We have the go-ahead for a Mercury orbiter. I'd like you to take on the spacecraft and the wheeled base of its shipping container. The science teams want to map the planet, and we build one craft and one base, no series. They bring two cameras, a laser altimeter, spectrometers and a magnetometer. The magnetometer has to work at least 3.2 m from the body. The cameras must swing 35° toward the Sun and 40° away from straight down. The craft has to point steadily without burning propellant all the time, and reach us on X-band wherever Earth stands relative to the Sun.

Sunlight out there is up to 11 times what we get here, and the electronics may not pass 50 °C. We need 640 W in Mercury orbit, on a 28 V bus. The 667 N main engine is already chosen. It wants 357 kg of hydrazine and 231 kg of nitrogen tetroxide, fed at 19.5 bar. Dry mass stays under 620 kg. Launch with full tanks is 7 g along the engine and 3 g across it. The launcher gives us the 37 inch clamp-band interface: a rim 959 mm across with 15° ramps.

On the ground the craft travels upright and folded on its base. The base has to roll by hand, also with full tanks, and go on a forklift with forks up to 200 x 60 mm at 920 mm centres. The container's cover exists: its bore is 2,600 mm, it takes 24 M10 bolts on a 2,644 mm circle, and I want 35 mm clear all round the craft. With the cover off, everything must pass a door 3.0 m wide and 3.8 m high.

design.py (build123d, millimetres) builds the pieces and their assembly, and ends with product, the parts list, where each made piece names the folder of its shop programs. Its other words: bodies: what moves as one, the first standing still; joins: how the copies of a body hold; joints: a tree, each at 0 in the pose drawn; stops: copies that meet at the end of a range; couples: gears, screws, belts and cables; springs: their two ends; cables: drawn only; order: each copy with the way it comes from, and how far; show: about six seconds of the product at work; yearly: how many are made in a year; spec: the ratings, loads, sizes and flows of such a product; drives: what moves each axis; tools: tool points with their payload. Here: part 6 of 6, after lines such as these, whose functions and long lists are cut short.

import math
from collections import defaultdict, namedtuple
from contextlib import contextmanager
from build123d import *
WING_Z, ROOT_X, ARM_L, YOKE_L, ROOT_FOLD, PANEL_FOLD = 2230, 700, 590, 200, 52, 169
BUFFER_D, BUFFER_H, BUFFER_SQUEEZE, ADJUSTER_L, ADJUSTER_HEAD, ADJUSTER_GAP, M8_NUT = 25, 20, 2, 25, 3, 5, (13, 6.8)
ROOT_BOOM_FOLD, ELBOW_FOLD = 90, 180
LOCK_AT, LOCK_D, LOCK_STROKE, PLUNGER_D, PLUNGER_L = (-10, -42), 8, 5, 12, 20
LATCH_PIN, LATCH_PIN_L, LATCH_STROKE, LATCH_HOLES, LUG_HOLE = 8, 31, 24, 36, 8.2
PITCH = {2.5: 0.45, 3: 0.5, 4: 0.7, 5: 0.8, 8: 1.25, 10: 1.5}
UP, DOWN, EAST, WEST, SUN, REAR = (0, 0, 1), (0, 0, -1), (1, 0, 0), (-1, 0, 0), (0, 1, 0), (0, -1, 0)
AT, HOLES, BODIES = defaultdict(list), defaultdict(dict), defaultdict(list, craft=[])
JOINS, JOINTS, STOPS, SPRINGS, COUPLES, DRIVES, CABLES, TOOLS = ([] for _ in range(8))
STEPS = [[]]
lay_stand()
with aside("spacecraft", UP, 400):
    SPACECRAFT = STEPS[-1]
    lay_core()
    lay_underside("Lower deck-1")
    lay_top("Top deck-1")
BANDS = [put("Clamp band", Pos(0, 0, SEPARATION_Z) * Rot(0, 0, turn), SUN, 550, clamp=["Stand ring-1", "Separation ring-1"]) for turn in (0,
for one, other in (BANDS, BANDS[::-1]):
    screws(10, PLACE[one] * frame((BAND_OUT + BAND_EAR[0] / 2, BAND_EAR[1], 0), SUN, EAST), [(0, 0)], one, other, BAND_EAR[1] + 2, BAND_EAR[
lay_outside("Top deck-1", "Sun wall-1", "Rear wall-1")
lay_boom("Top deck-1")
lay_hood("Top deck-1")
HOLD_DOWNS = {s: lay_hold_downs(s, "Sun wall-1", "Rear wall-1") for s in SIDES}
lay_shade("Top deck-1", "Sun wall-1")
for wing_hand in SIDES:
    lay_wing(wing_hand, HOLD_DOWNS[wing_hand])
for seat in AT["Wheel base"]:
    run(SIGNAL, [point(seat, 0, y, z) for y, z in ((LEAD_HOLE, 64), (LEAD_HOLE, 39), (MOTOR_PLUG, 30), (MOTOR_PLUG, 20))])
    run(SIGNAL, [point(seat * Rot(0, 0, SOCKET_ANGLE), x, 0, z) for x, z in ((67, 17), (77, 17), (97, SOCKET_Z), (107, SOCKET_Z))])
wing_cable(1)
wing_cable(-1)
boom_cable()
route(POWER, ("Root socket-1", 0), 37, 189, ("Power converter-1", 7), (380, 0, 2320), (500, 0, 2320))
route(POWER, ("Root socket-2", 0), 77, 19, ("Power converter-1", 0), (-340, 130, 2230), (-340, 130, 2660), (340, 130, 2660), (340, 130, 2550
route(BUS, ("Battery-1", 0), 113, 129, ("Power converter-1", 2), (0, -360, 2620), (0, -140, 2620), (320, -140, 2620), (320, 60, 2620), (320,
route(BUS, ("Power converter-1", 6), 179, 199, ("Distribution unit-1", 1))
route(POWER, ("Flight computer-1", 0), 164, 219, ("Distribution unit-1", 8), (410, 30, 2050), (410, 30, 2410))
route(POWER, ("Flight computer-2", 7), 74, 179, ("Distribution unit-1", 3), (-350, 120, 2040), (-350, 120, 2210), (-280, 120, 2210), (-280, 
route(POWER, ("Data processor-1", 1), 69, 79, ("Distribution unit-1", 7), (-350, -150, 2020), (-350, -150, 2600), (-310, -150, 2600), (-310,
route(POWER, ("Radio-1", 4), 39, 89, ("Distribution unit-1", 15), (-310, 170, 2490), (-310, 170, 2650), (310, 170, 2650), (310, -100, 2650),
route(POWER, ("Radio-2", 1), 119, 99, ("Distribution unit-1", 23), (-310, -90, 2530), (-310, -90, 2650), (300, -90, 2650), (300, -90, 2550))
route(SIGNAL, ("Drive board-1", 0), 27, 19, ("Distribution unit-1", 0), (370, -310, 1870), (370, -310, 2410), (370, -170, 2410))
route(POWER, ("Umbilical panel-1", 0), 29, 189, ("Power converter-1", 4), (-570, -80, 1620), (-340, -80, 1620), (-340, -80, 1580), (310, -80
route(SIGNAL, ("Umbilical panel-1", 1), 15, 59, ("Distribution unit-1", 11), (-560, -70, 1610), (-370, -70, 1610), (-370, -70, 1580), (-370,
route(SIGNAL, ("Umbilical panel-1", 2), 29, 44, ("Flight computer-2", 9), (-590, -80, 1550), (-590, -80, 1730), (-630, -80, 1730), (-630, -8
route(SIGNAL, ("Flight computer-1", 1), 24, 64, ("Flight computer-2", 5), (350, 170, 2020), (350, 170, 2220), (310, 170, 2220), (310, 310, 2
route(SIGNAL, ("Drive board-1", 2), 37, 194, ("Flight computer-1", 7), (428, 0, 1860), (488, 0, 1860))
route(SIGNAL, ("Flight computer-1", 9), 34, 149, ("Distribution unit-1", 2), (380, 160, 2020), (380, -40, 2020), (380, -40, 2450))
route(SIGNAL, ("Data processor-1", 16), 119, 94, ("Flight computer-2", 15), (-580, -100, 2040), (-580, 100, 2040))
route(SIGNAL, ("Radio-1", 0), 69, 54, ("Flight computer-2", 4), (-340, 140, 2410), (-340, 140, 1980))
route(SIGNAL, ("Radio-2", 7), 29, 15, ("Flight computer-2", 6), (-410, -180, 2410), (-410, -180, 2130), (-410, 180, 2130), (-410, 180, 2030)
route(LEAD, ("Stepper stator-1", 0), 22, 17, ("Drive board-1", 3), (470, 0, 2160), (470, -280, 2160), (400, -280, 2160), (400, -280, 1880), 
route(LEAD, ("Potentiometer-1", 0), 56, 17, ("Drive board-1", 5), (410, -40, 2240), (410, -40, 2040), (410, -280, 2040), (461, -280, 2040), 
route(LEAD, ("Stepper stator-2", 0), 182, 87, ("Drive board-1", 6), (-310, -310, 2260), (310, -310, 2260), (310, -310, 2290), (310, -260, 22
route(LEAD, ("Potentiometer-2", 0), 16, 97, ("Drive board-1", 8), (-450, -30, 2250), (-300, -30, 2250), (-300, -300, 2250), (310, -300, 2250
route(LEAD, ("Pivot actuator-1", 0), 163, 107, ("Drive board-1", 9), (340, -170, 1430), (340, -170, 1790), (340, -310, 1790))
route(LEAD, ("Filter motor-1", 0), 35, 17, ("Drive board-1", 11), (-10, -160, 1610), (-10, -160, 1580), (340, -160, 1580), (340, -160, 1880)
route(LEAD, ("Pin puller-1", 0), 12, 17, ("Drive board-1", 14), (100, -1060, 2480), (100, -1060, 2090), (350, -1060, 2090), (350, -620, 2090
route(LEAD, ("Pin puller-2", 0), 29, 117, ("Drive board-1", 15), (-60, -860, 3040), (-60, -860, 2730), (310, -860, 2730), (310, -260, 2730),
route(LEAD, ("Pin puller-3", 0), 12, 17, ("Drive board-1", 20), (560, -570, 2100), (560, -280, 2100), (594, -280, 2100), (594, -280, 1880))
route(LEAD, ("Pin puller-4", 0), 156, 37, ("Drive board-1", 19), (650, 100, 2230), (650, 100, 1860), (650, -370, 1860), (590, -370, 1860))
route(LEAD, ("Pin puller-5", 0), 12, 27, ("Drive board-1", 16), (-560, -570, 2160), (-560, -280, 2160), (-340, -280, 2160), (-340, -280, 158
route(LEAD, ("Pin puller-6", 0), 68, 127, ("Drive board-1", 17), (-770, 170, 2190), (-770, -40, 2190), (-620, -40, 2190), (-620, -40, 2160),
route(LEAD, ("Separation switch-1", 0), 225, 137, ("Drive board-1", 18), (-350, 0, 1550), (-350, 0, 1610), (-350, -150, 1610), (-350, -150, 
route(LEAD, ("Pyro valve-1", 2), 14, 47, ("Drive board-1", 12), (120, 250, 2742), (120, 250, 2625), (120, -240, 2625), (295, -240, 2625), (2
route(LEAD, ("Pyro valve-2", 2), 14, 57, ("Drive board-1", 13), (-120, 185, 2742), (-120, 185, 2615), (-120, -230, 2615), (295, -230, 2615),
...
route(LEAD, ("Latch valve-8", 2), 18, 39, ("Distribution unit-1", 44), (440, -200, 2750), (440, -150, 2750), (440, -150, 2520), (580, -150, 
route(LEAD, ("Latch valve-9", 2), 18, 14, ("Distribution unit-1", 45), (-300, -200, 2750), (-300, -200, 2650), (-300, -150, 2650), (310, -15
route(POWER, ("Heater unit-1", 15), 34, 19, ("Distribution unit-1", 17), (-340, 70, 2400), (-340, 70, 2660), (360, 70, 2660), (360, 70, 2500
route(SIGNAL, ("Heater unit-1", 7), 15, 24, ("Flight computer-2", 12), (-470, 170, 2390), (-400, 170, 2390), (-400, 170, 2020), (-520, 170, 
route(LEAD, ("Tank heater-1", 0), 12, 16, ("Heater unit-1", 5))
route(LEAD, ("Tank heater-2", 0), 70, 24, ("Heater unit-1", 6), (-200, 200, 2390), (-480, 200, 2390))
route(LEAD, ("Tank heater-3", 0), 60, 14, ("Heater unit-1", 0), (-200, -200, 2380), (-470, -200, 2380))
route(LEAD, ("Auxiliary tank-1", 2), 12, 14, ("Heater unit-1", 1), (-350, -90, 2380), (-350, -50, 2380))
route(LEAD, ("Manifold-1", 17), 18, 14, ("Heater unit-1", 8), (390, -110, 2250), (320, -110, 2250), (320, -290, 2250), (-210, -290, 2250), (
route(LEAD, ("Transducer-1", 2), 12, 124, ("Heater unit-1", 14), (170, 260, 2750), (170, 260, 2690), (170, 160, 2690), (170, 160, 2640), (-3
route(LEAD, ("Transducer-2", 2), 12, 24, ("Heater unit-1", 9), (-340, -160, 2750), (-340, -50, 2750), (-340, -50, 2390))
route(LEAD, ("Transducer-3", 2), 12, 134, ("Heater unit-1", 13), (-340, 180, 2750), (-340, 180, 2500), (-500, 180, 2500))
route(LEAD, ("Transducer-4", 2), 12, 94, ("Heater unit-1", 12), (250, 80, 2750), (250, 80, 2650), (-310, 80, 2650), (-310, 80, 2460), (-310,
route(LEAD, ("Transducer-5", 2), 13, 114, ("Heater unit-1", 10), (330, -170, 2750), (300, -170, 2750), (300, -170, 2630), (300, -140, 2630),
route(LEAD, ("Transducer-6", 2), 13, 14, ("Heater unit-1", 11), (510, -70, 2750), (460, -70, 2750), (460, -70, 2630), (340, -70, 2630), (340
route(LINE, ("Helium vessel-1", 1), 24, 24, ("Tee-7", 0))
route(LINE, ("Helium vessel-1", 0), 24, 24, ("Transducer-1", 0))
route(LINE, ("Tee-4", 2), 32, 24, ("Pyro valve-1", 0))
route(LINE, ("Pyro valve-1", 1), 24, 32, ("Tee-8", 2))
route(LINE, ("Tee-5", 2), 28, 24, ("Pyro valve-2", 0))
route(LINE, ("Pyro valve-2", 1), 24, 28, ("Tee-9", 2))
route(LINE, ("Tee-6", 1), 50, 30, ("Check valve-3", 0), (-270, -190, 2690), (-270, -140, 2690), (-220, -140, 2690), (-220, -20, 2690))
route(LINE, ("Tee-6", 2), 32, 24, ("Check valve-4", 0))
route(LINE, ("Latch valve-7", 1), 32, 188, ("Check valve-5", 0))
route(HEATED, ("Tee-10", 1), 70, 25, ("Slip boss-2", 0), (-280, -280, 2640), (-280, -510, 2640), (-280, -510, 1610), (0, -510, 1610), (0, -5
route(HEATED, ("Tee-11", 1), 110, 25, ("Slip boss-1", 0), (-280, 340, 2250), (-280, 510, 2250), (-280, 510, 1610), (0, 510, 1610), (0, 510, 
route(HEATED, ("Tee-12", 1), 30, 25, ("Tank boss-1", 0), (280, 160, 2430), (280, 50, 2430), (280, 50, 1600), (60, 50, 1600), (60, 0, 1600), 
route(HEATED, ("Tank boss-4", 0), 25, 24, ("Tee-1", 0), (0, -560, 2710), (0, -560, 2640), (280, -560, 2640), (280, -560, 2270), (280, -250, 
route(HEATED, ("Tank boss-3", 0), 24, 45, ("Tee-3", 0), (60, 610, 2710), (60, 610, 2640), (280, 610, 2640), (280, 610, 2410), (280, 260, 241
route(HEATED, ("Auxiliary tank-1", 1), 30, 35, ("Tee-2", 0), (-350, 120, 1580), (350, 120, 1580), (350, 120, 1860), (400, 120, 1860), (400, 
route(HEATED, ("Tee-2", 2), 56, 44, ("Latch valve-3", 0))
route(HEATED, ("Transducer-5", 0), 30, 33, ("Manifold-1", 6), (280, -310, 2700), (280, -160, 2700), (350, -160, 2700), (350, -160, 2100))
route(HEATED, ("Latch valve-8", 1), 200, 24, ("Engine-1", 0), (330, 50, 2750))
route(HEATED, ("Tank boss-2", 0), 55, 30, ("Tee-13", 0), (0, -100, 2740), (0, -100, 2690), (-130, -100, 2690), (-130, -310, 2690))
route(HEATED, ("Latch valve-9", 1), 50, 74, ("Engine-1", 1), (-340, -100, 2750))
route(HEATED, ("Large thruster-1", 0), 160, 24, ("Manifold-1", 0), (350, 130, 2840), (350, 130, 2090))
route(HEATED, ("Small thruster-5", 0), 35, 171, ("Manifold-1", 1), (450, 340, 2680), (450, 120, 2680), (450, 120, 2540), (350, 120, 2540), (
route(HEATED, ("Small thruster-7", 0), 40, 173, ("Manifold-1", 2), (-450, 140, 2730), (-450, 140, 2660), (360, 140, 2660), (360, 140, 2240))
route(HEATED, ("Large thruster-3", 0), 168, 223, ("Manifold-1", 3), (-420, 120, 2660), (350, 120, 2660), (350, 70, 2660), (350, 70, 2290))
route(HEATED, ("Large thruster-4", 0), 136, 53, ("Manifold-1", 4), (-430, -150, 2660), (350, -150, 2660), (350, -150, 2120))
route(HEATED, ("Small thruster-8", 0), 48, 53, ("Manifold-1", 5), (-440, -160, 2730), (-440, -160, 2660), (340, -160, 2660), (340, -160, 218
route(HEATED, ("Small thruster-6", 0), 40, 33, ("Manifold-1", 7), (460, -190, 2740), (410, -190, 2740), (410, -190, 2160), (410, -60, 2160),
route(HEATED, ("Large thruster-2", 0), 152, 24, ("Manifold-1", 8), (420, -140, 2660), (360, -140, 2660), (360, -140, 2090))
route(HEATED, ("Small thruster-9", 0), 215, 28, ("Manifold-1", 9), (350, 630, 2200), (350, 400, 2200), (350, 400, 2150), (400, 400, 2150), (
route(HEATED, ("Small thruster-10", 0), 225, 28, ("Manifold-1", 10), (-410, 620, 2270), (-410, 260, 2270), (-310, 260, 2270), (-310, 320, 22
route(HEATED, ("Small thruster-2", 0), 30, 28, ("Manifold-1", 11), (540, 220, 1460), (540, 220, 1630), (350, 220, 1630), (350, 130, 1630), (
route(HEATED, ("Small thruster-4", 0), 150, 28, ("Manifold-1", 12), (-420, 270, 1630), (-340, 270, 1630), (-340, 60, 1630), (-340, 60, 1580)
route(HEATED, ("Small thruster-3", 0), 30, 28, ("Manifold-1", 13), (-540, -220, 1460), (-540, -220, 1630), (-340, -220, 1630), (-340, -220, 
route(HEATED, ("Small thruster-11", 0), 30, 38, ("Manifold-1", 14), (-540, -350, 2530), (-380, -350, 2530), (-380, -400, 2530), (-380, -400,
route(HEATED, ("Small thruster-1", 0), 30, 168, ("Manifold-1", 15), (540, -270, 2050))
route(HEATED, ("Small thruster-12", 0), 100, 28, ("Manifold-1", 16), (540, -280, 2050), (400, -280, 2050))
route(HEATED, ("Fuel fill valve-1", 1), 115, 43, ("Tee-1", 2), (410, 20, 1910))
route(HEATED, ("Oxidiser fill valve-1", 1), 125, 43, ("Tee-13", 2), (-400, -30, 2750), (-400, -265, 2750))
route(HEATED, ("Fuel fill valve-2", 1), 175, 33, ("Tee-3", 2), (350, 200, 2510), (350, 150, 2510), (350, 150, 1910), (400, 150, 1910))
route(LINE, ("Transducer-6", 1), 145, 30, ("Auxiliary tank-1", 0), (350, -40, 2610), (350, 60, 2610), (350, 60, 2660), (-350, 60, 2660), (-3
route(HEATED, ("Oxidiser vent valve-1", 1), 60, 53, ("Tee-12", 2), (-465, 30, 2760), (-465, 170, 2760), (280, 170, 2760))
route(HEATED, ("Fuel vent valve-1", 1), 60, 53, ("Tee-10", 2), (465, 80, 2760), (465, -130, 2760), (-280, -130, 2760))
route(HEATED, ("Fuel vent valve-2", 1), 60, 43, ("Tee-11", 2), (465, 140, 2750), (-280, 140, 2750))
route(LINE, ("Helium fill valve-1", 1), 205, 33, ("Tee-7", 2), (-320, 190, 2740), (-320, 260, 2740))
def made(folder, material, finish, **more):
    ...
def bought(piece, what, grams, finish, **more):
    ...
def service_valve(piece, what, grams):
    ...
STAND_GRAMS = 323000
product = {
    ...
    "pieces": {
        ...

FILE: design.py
        "Adapter plate": made("adapter_plate", "aluminium 5052-H32", "aluminium"),
        "Adapter gusset": made("adapter_gusset", "aluminium 5052-H32", "aluminium"),
        "Separation switch": bought("Separation switch", "separation switch, closes when its plunger is freed, 28 V 2 A", 90, "stainless steel"),
        "Lower deck": made("lower_deck", "aluminium 5052-H32", "aluminium"),
        "Screw M5x12": {"bought": "ISO4762 M5x12", "finish": "stainless steel"},
        "Tank barrel": made("tank_barrel", "titanium grade 2", "titanium"),
        "Tank baffle": made("tank_baffle", "titanium grade 2", "titanium"),
        "Standpipe": made("standpipe", "titanium grade 2", "titanium"),
        "Tank dome": made("tank_dome", "titanium grade 2", "titanium"),
        "Tank boss": made("tank_boss", "titanium grade 2", "titanium"),
        "Vortex vane": made("vortex_vane", "titanium grade 2", "titanium"),
        "Centre rail": made("centre_rail", "titanium grade 2", "titanium"),
        "Side rail": made("side_rail", "titanium grade 2", "titanium"),
        "Tank heater": bought("Tank heater", "foil heater 28 V 20 W with thermostat, thermal cut-out and temperature sensor", 70, "#dd921e plastic"),
        "Sun wall": made("sun_wall", "aluminium 5052-H32", "aluminium"),
        "Screw M5x10": {"bought": "ISO4762 M5x10", "finish": "stainless steel"},
        "Rear wall": made("rear_wall", "aluminium 5052-H32", "aluminium"),
        "Corner post": made("corner_post", "aluminium 6061-T6", "aluminium"),
        "Cross wall": made("cross_wall", "aluminium 5052-H32", "aluminium"),
        "Wheel wedge": made("wheel_wedge", "aluminium 5052-H32", "aluminium"),
        "Washer M4": {"bought": "ISO7089 M4"},
        "Screw M4x10": {"bought": "ISO4762 M4x10", "finish": "stainless steel"},
        "Wheel base": made("wheel_base", "aluminium 6061-T6", "aluminium"),
        "Standoff": {"bought": "STANDOFF M3x12"},
        "Wheel board": made("wheel_board", "FR4", "green"),
        "Screw M3x6": {"bought": "ISO4762 M3x6", "finish": "stainless steel"},
        "Wheel housing": made("wheel_housing", "aluminium 6061-T6", "aluminium"),
        "Bearing cap": made("bearing_cap", "aluminium 6061-T6", "aluminium"),
        "Feed-through": bought("Feed-through", "epoxy-potted hermetic feed-through 6, for 8 wires", 1.7, "stainless steel"),
        "Screw M4x12": {"bought": "ISO4762 M4x12", "finish": "stainless steel"},
        "Wheel socket": bought("Wheel socket", "hermetic circular socket, 4 pins, keyed", 20, "stainless steel"),
        "Bearing 708 outer": bought("Bearing 708 outer", "angular-contact ball bearing 708, 8 x 22 x 7, precision grade, oiled", 8, "steel"),
        "Bearing 708 inner": bought("Bearing 708 inner", "angular-contact ball bearing 708, 8 x 22 x 7, precision grade, oiled", 4, "steel"),
        "Wave spring": bought("Wave spring", "wave spring washer for a 22 bearing seat, 2.5 free, 30 N at 1.5", 0.2, "steel", flexible=True),
        "Bearing 608 outer": {"bought": "BEARING 608"},
        "Bearing 608 inner": {"bought": "BEARING 608"},
        "Wheel stator": bought("Wheel stator", "frameless brushless motor 60 x 12, 28 V 60 W, with Hall sensors", 150, "copper"),
        "Wheel shaft": made("wheel_shaft", "stainless steel 303", "stainless steel"),
        "Wheel magnets": bought("Wheel magnets", "frameless brushless motor 60 x 12, 28 V 60 W, with Hall sensors", 80, "blackened steel"),
        "Flywheel": made("flywheel", "stainless steel 303", "stainless steel"),
        "Screw M3x14": {"bought": "ISO4762 M3x14", "finish": "stainless steel"},
        "Wheel seal": {"bought": "ORING 215.7x1.5"},
        "Wheel cover": made("wheel_cover", "aluminium 6061-T6", "aluminium"),
        "Wheel plug": made("wheel_plug", "aluminium 6061-T6", "aluminium"),
        "Pinch tube": bought("Pinch tube", "copper pinch-off tube 6 x 1", 3, "copper"),
        "Screw M3x8": {"bought": "ISO4762 M3x8", "finish": "stainless steel"},
        "Latch valve": bought("Latch valve", "latch valve 28 V with filter, heater and thermostat", 500, "titanium"),
        "Tee": bought("Tee", "weld tee for 6.35 line, 250 bar", 8, "titanium"),
        "Transducer": bought("Transducer", "pressure transducer on a weld tee for 6.35 line, 28 V", 90, "titanium"),
        "Screw M4x8": {"bought": "ISO4762 M4x8", "finish": "stainless steel"},
        "Manifold": bought("Manifold", "weld manifold for 6.35 line, 4 inlets and 17 outlets, with heater tape for the lines, 28 V 50 W, thermostat and thermal cut-out", 180, "titanium"),
        "Flight computer": bought("Flight computer", "flight computer, five 6U cards, 28 V 25 W", 5800, "#2b2b2e paint"),
        "Case base": made("case_base", "aluminium 6061-T6", "aluminium"),
        "Drive board": made("drive_board", "FR4", "green"),
        "Case cover": made("case_cover", "aluminium 6061-T6", "aluminium"),
        "Screw M3x10": {"bought": "ISO4762 M3x10", "finish": "stainless steel"},
        "Power converter": bought("Power converter", "peak-power-tracking converter, 28 V 720 W", 10500, "#2b2b2e paint"),
        "Distribution unit": bought("Distribution unit", "power distribution unit, 28 V, fused, with a loop for the arming plug", 12500, "#2b2b2e paint"),
        "Drive beam": made("drive_beam", "aluminium 5052-H32", "aluminium"),
        "Shelf": made("shelf", "aluminium 5052-H32", "aluminium"),
        "Cable clamp": bought("Cable clamp", "bonded cable clamp for 5, 75 high", 20, "black plastic"),
        "Drive housing": made("drive_housing", "aluminium 6061-T6", "aluminium"),
        "Bearing 6907 outer": bought("Bearing 6907 outer", "ball bearing 6907, 35 x 55 x 10", 52, "steel"),
        "Bearing 6907 inner": bought("Bearing 6907 inner", "ball bearing 6907, 35 x 55 x 10", 25, "steel"),
        "Drive spacer": made("drive_spacer", "stainless steel 303", "stainless steel"),
        "Output shaft": made("output_shaft", "stainless steel 303", "stainless steel"),
        "Dowel": {"bought": "ISO2338 6x20"},
        "Root socket": bought("Root socket", "keyed blind-mate socket 10 x 14, 10 pins, 8 A", 5, "stainless steel"),
        "Shaft washer": made("shaft_washer", "stainless steel 304", "stainless steel"),
        "Flexspline": bought("Flexspline", "strain wave reducer set, size 20, high torque, 160:1, 64 N m average, 120 N m peak", 70, "steel"),
        "Screw M5x14": {"bought": "ISO4762 M5x14", "finish": "stainless steel"},
        "Circular spline": bought("Circular spline", "strain wave reducer set, size 20, high torque, 160:1, 64 N m average, 120 N m peak", 100, "steel"),
        "Screw M3x12": {"bought": "ISO4762 M3x12", "finish": "stainless steel"},
        "Motor housing": made("motor_housing", "aluminium 6061-T6", "aluminium"),
        "Bearing 6802 outer": {"bought": "BEARING 6802"},
        "Bearing 6802 inner": {"bought": "BEARING 6802"},
        "Stepper stator": bought("Stepper stator", "frameless stepper motor 60 x 36, 1.8 deg, 28 V 16 W, 0.8 N m", 420, "copper"),
        "Rotor shaft": made("rotor_shaft", "stainless steel 303", "stainless steel"),
        "Stepper rotor": bought("Stepper rotor", "frameless stepper motor 60 x 36, 1.8 deg, 28 V 16 W, 0.8 N m", 210, "blackened steel"),
        "Motor cap": made("motor_cap", "aluminium 6061-T6", "aluminium"),
        "Wave generator": bought("Wave generator", "strain wave reducer set, size 20, high torque, 160:1, 64 N m average, 120 N m peak", 110, "steel"),
        "Set screw": {"bought": "ISO4026 M3x4"},
        "Wire tube": made("wire_tube", "stainless steel 304", "stainless steel"),
        "Potentiometer": bought("Potentiometer", "hollow-shaft potentiometer 10 k", 35, "black plastic"),
        "Potentiometer wiper": bought("Potentiometer wiper", "hollow-shaft potentiometer 10 k", 8, "brass"),
        "Screw M5x16": {"bought": "ISO4762 M5x16", "finish": "stainless steel"},
        "Auxiliary tank": bought("Auxiliary tank", "diaphragm tank 250, 21 bar, with gas port, heater, thermostat and temperature sensor", 2800, "titanium"),
        "Data processor": bought("Data processor", "instrument data processor, 28 V 12 W", 3200, "#2b2b2e paint"),
        "Radio": bought("Radio", "X-band transponder and amplifier, 28 V 52 W", 6500, "#2b2b2e paint"),
        "Heater unit": bought("Heater unit", "heater switching and sensor unit, 28 V, fused", 900, "#2b2b2e paint"),
        "Right heat pipe": bought("Right heat pipe", "diode heat pipe 10 x 10 x 635, bent right-handed, with a flanged condenser, 60 W", 195, "aluminium"),
        "Left heat pipe": bought("Left heat pipe", "diode heat pipe 10 x 10 x 635, bent left-handed, with a flanged condenser, 60 W", 195, "aluminium"),
        "Tank foot": made("tank_foot", "titanium grade 2", "titanium"),
        "Tank strut": made("tank_strut", "titanium grade 2", "titanium"),
        "Strut pad": made("strut_pad", "titanium grade 2", "titanium"),
        "Pad": made("pad", "titanium grade 2", "titanium"),
        "Slip boss": made("slip_boss", "titanium grade 2", "titanium"),
        "Sun bay": made("sun_bay", "aluminium 5052-H32", "aluminium"),
        "Beam former": bought("Beam former", "X-band divider with eight phase shifters, fan-beam switch and nine SMA outputs, 28 V 2 W", 600, "aluminium"),
        "Cleat": made("cleat", "aluminium 6061-T6", "aluminium"),
        "Rear bay": made("rear_bay", "aluminium 5052-H32", "aluminium"),
        "Top deck": made("top_deck", "aluminium 5052-H32", "aluminium"),
        "Hoist lug": made("hoist_lug", "titanium grade 2", "titanium"),
        "Camera yoke": made("camera_yoke", "aluminium 5052-H32", "aluminium"),
        "Camera cradle": made("camera_cradle", "aluminium 5052-H32", "aluminium"),
        "Pivot actuator": bought("Pivot actuator", "rotary actuator, stepper 28 V 4 W with 100:1 strain wave gear and potentiometer", 650, "#2b2b2e paint"),
        "Pivot output": bought("Pivot output", "rotary actuator, stepper 28 V 4 W with 100:1 strain wave gear and potentiometer", 120, "steel"),
        "Pivot axle": made("pivot_axle", "stainless steel 303", "stainless steel"),
        "Pivot housing": made("pivot_housing", "aluminium 6061-T6", "aluminium"),
        "Filter motor": bought("Filter motor", "stepper motor NEMA 11 with potentiometer, 28 V 2 W", 107, "#2b2b2e paint"),
        "Filter motor shaft": bought("Filter motor shaft", "stepper motor NEMA 11 with potentiometer, 28 V 2 W", 3, "steel"),
        "Screw M2.5x6": {"bought": "ISO4762 M2.5x6", "finish": "stainless steel"},
        "Wide camera": bought("Wide camera", "wide-angle camera head", 600, "#2b2b2e paint"),
        "Narrow camera": bought("Narrow camera", "narrow-angle camera head", 1400, "#2b2b2e paint"),
        "Filter wheel": made("filter_wheel", "aluminium 6061-T6", "aluminium"),
        "Filter": bought("Filter", "glass filter 16 x 3", 1.5, "clear"),
        "Laser altimeter": bought("Laser altimeter", "laser altimeter, 28 V 16 W", 7400, "#dd921e plastic"),
        "Optical spectrometer": bought("Optical spectrometer", "ultraviolet to infrared spectrometer, 28 V 7 W", 3100, "#dd921e plastic"),
        "X-ray spectrometer": bought("X-ray spectrometer", "X-ray spectrometer, 28 V 7 W", 3400, "aluminium"),
        "Thruster angle": made("thruster_angle", "aluminium 5052-H32", "aluminium"),
        "Small thruster": bought("Small thruster", "hydrazine thruster 4.4 N with 28 V valve, heaters and thermostat", 160, "copper"),
        "Horn": made("horn", "aluminium 6061-T6", "aluminium"),
        "Horn probe": bought("Horn probe", "press-in SMA socket 6, with a probe 8 long", 4, "gold"),
        "Umbilical panel": bought("Umbilical panel", "skin panel with a keyed umbilical socket, 28 V 23 A, and a DA-15 socket", 350, "aluminium"),
        "Arming plug": bought("Arming plug", "arming plug, DA-15, with its pins looped", 15, "#c0281e plastic"),
        "Engine stool": made("engine_stool", "aluminium 5052-H32", "aluminium"),
        "Engine": bought("Engine", "bipropellant engine 667 N with 28 V valves, heater and thermostat", 4500, "#262838 paint"),
        "Engine shield": made("engine_shield", "titanium grade 2", "titanium"),
        "Screw M4x6": {"bought": "ISO4762 M4x6", "finish": "stainless steel"},
        "Thruster module": made("thruster_module", "aluminium 5052-H32", "aluminium"),
        "Large thruster": bought("Large thruster", "hydrazine thruster 22 N with 28 V valve, heaters and thermostat", 700, "stainless steel"),
        "Regulator": bought("Regulator", "dual series helium regulator, 19.5 bar", 1150, "titanium"),
        "Check valve": bought("Check valve", "check valve with filter", 230, "titanium"),
        "Pyro valve": bought("Pyro valve", "pyrotechnic isolation valve, 1 ohm squib, fires at 3.5 A", 200, "titanium"),
        "Helium vessel": bought("Helium vessel", "overwrapped helium vessel 370 x 680, 57 l, 233 bar, blanketed", 10500, "#dd921e plastic"),
        "Charge valve": service_valve("Charge valve", "gas charging valve, 25 bar", 130),
        "Helium fill valve": service_valve("Helium fill valve", "helium fill valve, 250 bar", 150),
        "Fuel vent valve": service_valve("Fuel vent valve", "hydrazine vent valve, 25 bar", 150),
        "Fuel fill valve": service_valve("Fuel fill valve", "hydrazine fill and drain valve, 25 bar", 160),
        "Oxidiser vent valve": service_valve("Oxidiser vent valve", "oxidiser vent valve, 25 bar", 180),
        "Oxidiser fill valve": service_valve("Oxidiser fill valve", "oxidiser fill and drain valve, 25 bar", 200),
        "Inertial unit": bought("Inertial unit", "inertial unit, four gyros and four accelerometers, 28 V 32 W", 6900, "#2b2b2e paint"),
        "Star tracker": bought("Star tracker", "star tracker, 28 V 10 W", 3200, "#eeeae2 paint"),
        "Particle spectrometer": bought("Particle spectrometer", "energetic particle spectrometer, 28 V 4 W", 1700, "#dd921e plastic"),
        "Plasma spectrometer": bought("Plasma spectrometer", "plasma spectrometer, 28 V 2 W", 1400, "#dd921e plastic"),
        "Battery tray": made("battery_tray", "aluminium 5052-H32", "aluminium"),
        "Battery": bought("Battery", "nickel-hydrogen battery 28 V 23 Ah, eleven vessels, with fuse, cell bypass and temperature sensors", 24500, "stainless steel"),
        "Short battery pipe": bought("Short battery pipe", "diode heat pipe 12 x 378 with end pads, 15 W", 170, "aluminium"),
        "Long battery pipe": bought("Long battery pipe", "diode heat pipe 12 x 446 with end pads, 15 W", 170, "aluminium"),
        "Clamp band": bought("Clamp band", "V-band half for the Delta 3712 ring, 959 across, 15 deg", 2200, "#d8cfa8 paint"),
        "Right blanket": made("right_blanket", "fabric", "#dd921e plastic"),
        "Left blanket": made("left_blanket", "fabric", "#dd921e plastic"),
        "Radiator": made("radiator", "aluminium 5052-H32", "#eeeae2 paint"),
        "Insulator": bought("Insulator", "glass laminate washer 4.3 x 12 x 2", 0.4, "#b9c48a plastic"),
        "Rear blanket": made("rear_blanket", "fabric", "#dd921e plastic"),
        "Sun blanket": made("sun_blanket", "fabric", "#dd921e plastic"),
        "Sun floor": made("sun_floor", "fabric", "#dd921e plastic"),
        "Rear floor": made("rear_floor", "fabric", "#dd921e plastic"),
        "Instrument blanket": made("instrument_blanket", "fabric", "#dd921e plastic"),
        "Right corner blanket": made("right_corner_blanket", "fabric", "#dd921e plastic"),
        "Left corner blanket": made("left_corner_blanket", "fabric", "#dd921e plastic"),
        "Deck blanket": made("deck_blanket", "fabric", "#dd921e plastic"),
        "Valve skirt": made("valve_skirt", "fabric", "#dd921e plastic"),
        "Right valve lid": made("right_valve_lid", "fabric", "#dd921e plastic"),
        "Left valve lid": made("left_valve_lid", "fabric", "#dd921e plastic"),
        "Thruster stool": made("thruster_stool", "aluminium 5052-H32", "aluminium"),
        "Gamma-ray spectrometer": bought("Gamma-ray spectrometer", "gamma-ray spectrometer, 28 V 17 W", 9200, "#2b2b2e paint"),
        "Neutron spectrometer": bought("Neutron spectrometer", "neutron spectrometer, 28 V 6 W", 3900, "#dd921e plastic"),
        "Sun sensor": bought("Sun sensor", "digital Sun sensor head", 300, "#77777a paint"),
        "Array bracket": made("array_bracket", "aluminium 5052-H32", "aluminium"),
        "Rear array plate": made("rear_array_plate", "aluminium 5052-H32", "aluminium"),
        "Long waveguide": made("long_waveguide", "aluminium 6061-T6", "aluminium"),
        "Guide short": made("guide_short", "aluminium 6061-T6", "aluminium"),
        "Phase shifter": bought("Phase shifter", "X-band divider with eight phase shifters, fan-beam switch and nine WR-90 coupling loops, 28 V 2 W", 600, "aluminium"),
        "Rear radome": made("rear_radome", "fabric", "#f4f2ec plastic"),
        "Boom mast": made("boom_mast", "aluminium 5052-H32", "gold"),
        "Mast socket": bought("Mast socket", "keyed blind-mate socket 11 x 46, 10 pins, 8 A", 14, "stainless steel"),
        "Latch strap": made("latch_strap", "aluminium 5052-H32", "gold"),
        "Outrigger": made("outrigger", "aluminium 5052-H32", "gold"),
        "Hinge leaf": made("hinge_leaf", "aluminium 6061-T6", "gold"),
        "Hinge bush": made("hinge_bush", "phosphor bronze", "bronze"),
        "Plunger": bought("Plunger", "spring plunger 12 x 20, pin 8, 5 N", 10, "stainless steel"),
        "Plunger pin": bought("Plunger pin", "spring plunger 12 x 20, pin 8, 5 N", 6, "steel"),
        "Spring 90": bought("Spring 90", "torsion spring, 2 x 2 square 17-7PH stainless wire, 12 turns of 20, wound 300 deg when folded", 27, "stainless steel"),
        "Spring arbor": made("spring_arbor", "aluminium 6061-T6", "aluminium"),
        "Stop plate": made("stop_plate", "aluminium 6061-T6", "aluminium"),
        "Hinge pin": made("hinge_pin", "stainless steel 420", "stainless steel"),
        "E-clip": {"bought": "DIN6799 6"},
        "Stop pin": {"bought": "ISO2338 6x20"},
        "Root plug": bought("Root plug", "keyed blind-mate plug 12 x 14, 10 pins, 8 A", 5, "stainless steel"),
        "Inner boom": made("inner_boom", "titanium grade 2", "gold"),
        "Saddle": made("saddle", "aluminium 6061-T6", "aluminium"),
        "Spring 180": bought("Spring 180", "torsion spring, 2 x 2 square 17-7PH stainless wire, 12 turns of 20, wound 300 deg when folded", 27, "stainless steel"),
        "Outer boom": made("outer_boom", "titanium grade 2", "gold"),
        "Latch lug": made("latch_lug", "aluminium 6061-T6", "aluminium"),
        "Lug dowel": {"bought": "ISO2338 4x8"},
        "Sensor shade": made("sensor_shade", "aluminium 5052-H32", "gold"),
        "Magnetometer": bought("Magnetometer", "three-axis fluxgate sensor", 185, "#dd921e plastic"),
        "Latch clevis": made("latch_clevis", "aluminium 6061-T6", "aluminium"),
        "Pin puller": bought("Pin puller", "pyrotechnic pin puller actuator 8 x 24", 110, "stainless steel"),
        "Puller pin": bought("Puller pin", "pyrotechnic pin puller actuator 8 x 24", 18, "steel"),
        "Battery blanket": made("battery_blanket", "fabric", "#dd921e plastic"),
        "Battery radiator": made("battery_radiator", "aluminium 5052-H32", "#eeeae2 paint"),
        "Screw M5x8": {"bought": "ISO4762 M5x8", "finish": "stainless steel"},
        "Shade bow": made("shade_bow", "titanium grade 2", "titanium"),
        "Shade post": made("shade_post", "titanium grade 2", "titanium"),
        "Shade brace": made("shade_brace", "titanium grade 2", "titanium"),
        "Shade strut": made("shade_strut", "titanium grade 2", "titanium"),
        "Shade spur": made("shade_spur", "titanium grade 2", "titanium"),
        "Shade tie": made("shade_tie", "titanium grade 2", "titanium"),
        "Shade rail": made("shade_rail", "titanium grade 2", "titanium"),
        "Middle rail": made("middle_rail", "titanium grade 2", "titanium"),
        "Shade diagonal": made("shade_diagonal", "titanium grade 2", "titanium"),
        "Sensor tab": made("sensor_tab", "titanium grade 2", "titanium"),
        "Shade stay": made("shade_stay", "titanium grade 2", "titanium"),
        "Flap hoop": made("flap_hoop", "titanium grade 2", "titanium"),
        "Array strap": made("array_strap", "titanium grade 2", "titanium"),
        "Horn tab": made("horn_tab", "titanium grade 2", "titanium"),
        "Front array plate": made("front_array_plate", "aluminium 5052-H32", "aluminium"),
        "Short waveguide": made("short_waveguide", "aluminium 6061-T6", "aluminium"),
        "Feed bar": bought("Feed bar", "bar of nine WR-90 coupling loops with ceramic-insulated SMA sockets, passive, for 400 C", 200, "aluminium"),
        "Front radome": made("front_radome", "fabric", "#f4f2ec plastic"),
        "Radome lacing": bought("Radome lacing", "ceramic-fibre lacing cord 2 x 1, 700 long", 2, "#f4f2ec plastic", material="fabric"),
        "Right shade cloth": made("right_shade_cloth", "fabric", "#f4f2ec plastic"),
        "Lacing": bought("Lacing", "ceramic-fibre lacing cord 2 x 1, 120 long", 0.3, "#f4f2ec plastic", material="fabric"),
        "Flap cloth": made("flap_cloth", "fabric", "#f4f2ec plastic"),
        "Flap lacing": bought("Flap lacing", "ceramic-fibre lacing cord 2 x 1, 90 long", 0.2, "#f4f2ec plastic", material="fabric"),
        "Left shade cloth": made("left_shade_cloth", "fabric", "#f4f2ec plastic"),
        "Hold-down bracket": made("hold_down_bracket", "aluminium 5052-H32", "aluminium"),
        "Hold-down web": made("hold_down_web", "aluminium 5052-H32", "aluminium"),
        "Arm bracket": made("arm_bracket", "aluminium 5052-H32", "aluminium"),
        "Snubber bracket": made("snubber_bracket", "aluminium 5052-H32", "aluminium"),
        "Adjuster": bought("Adjuster", "levelling screw M8 x 25 with a 25 plate and a hexagon socket in its end", 21, "stainless steel",
                           threads=[{"male": True, "d": 8, "pitch": PITCH[8], "from": (0, 0, 0), "to": (0, 0, -ADJUSTER_L)}]),
        "Nut M8": {"bought": "ISO4032 M8", "finish": "stainless steel"},
        "Buffer": bought("Buffer", "silicone buffer 25 x 20, 60 Shore A, 130 N/mm", 12, "black rubber", material="silicone"),
        "Back skin": made("back_skin", "titanium grade 2", "#2a2733 paint"),
        "Honeycomb": bought("Honeycomb", "aluminium honeycomb 17 mm, 50 kg/m3", 2300, "aluminium"),
        "Front skin": made("front_skin", "titanium grade 2", "#f2f0ea paint"),
        "Insulating film": bought("Insulating film", "white polyimide film 0.1, cut to 1540 x 1750", 380, "#f2f0ea plastic"),
        "Cell row": bought("Cell row", "string of 38 triple-junction solar cells 30 x 40 under cover glass", 70, "#14161f plastic"),
        "String diode": bought("String diode", "flat blocking diode with weld tabs, 200 V 2 A", 0.3, "#2b2b2e plastic"),
        "Mirror row": bought("Mirror row", "double row of glass solar reflectors", 60, "#fbfbf6 plastic"),
        "Panel rib": made("panel_rib", "titanium grade 2", "titanium"),
        "Spine": made("spine", "titanium grade 2", "titanium"),
        "Spine sleeve": made("spine_sleeve", "fabric", "#dd921e plastic"),
        "Sling lug": made("sling_lug", "titanium grade 2", "titanium"),
        "Wing terminal": bought("Wing terminal", "terminal box, 8 A", 120, "#2b2b2e paint"),
        "Bus strip": bought("Bus strip", "flat flex cable, two cores, 8 A", 15, "#dd921e plastic"),
        "Return strip": bought("Return strip", "flat flex cable, one core, 8 A", 25, "#dd921e plastic"),
        "Panel cap": made("panel_cap", "titanium grade 2", "#2b2b2e paint"),
        "Spring 169": bought("Spring 169", "torsion spring, 2 x 2 square 17-7PH stainless wire, 12 turns of 20, wound 300 deg when folded", 27, "stainless steel"),
        "Wing arm": made("wing_arm", "titanium grade 2", "titanium"),
        "Arm sleeve": made("arm_sleeve", "fabric", "#dd921e plastic"),
        "Spring 52": bought("Spring 52", "torsion spring, 2 x 2 square 17-7PH stainless wire, 12 turns of 20, wound 300 deg when folded", 27, "stainless steel"),
        "Screw M5x25": {"bought": "ISO4762 M5x25", "finish": "stainless steel"},
        "Screw M4x14": {"bought": "ISO4762 M4x14", "finish": "stainless steel"},
        "Grommet": bought("Grommet", "silicone cable grommet 8, for an 11 hole in a 5 panel", 0.4, "white plastic", material="silicone")},

    "bodies": BODIES,
    "joins": JOINS,
    "joints": JOINTS,
    "stops": STOPS,
    "springs": SPRINGS,
    "couples": COUPLES,
    "drives": DRIVES,
    "tools": TOOLS,
    # Rails
    #   Wings, 60 to 90 V, 2 x 5.5 A: each cell row, 0.7 A, from the return strip through its own diode to the bus strip; terminal boxes,
    #     through spine and arm to the root connectors (LIMP), and through the hollow drives to the power converter (POWER).
    #     On the ground the umbilical socket feeds the converter
    #   Bus, 28 V (22 to 35) 23 A: power converter and 23 Ah battery, to the distribution unit, which fuses and switches every load (BUS)
    #   Drives, 28 V 2 A: distribution unit to drive board J1 (SIGNAL). Logic, 5 V 1 A: made on the drive board and on each wheel board
    #   Firing, 28 V, 4 to 6.5 A a squib for 10 ms, three at a time: distribution unit, through the arming plug, to drive board J1.8 and J1.9
    #   Heaters, 28 V 5 A: distribution unit to heater unit (POWER), and on to four tanks and the tape of the lines (LEAD); engine, thrusters and
    #     latch valves feed their own heaters by their leads. Every heater has a thermostat, set to 15 C
    # Motors and their sensors
    #   Right and left wing stepper, 0.28 A a phase: drivers A1 and A2, sockets J2 and J3; their potentiometers: ADC0 and ADC1, same sockets (LEAD)
    #   Camera pivot, 0.16 A, and filter motor, 0.08 A: drivers A3 and A4, socket J4; their position signals: ADC2 and ADC3 (LEAD)
    #   Six pin pullers and two pyrotechnic valves: arming switch Q1 and switches Q3 to Q10, socket J5; the separation switch: J5.12 and J5.13 (LEAD)
    #   Four wheel motors, 2.1 A, with Hall sensors: bridges U4 to U6 and plug J2 of each wheel board; 28 V and serial bus from the distribution unit (SIGNAL)
    #   Engine, sixteen thrusters and nine latch valves, 1 A each: switches in the distribution unit (LEAD)
    #   Star trackers, inertial unit and Sun sensors: flight computers. Cameras, magnetometer and the other instruments: data processor
    #   Six pressure transducers and the temperature sensors: heater unit (LEAD). Horn probes, phase shifter and beam former: radios (COAX, LEAD)
    #   The nine guides of the front array: beam former (HOT_COAX)
    # There are no brakes: in flight detent torque holds the steppers, under weight their current does.
    # Stop: the arming plug, under the lower deck, cuts drives, valves and releases, and so does the fault processor
    "cables": CABLES,
    "order": STEPS[0],
    "show": [
        {"move": {f"{limb} latch": LATCH_STROKE for limb in ("right", "left", "boom")}, "seconds": 0.3},
        {"move": {"right panel": PANEL_FOLD, "left panel": PANEL_FOLD, "boom elbow": 90}, "seconds": 1.5},
        {"move": {f"{limb} root latch": LATCH_STROKE for limb in ("right", "left", "boom")}, "seconds": 0.3},
        {"move": {"right arm": ROOT_FOLD, "left arm": ROOT_FOLD, "boom": ROOT_BOOM_FOLD, "boom elbow": ELBOW_FOLD}, "seconds": 1.5},
        {"move": {name: LOCK_STROKE for name in BODIES if name.endswith(" lock")}, "seconds": 0.2},
        {"move": {"right wing": 120, "left wing": 120, "camera": 40, "filter wheel": 180, **{f"wheel {k}": 720 for k in range(1, 5)}}, "seconds": 1.5},
        {"move": {"right wing": 0, "left wing": 0, "camera": -50, "filter wheel": 360, **{f"wheel {k}": 1440 for k in range(1, 5)}}, "seconds": 1.5}],
    "spec": {"grams": 508000 + STAND_GRAMS, "volts": 28, "watts": 640,
             "loads": [{"on": "Engine-1", "newtons": 667, "way": DOWN}, *[{"in": f"Tank barrel-{k}", "bar": 19.5} for k in (1, 2, 3)],
                       *[{"on": f"Tank barrel-{k}", "newtons": weight, "way": DOWN} for k, weight in ((1, 2270), (2, 1750), (3, 1750))]]},
}
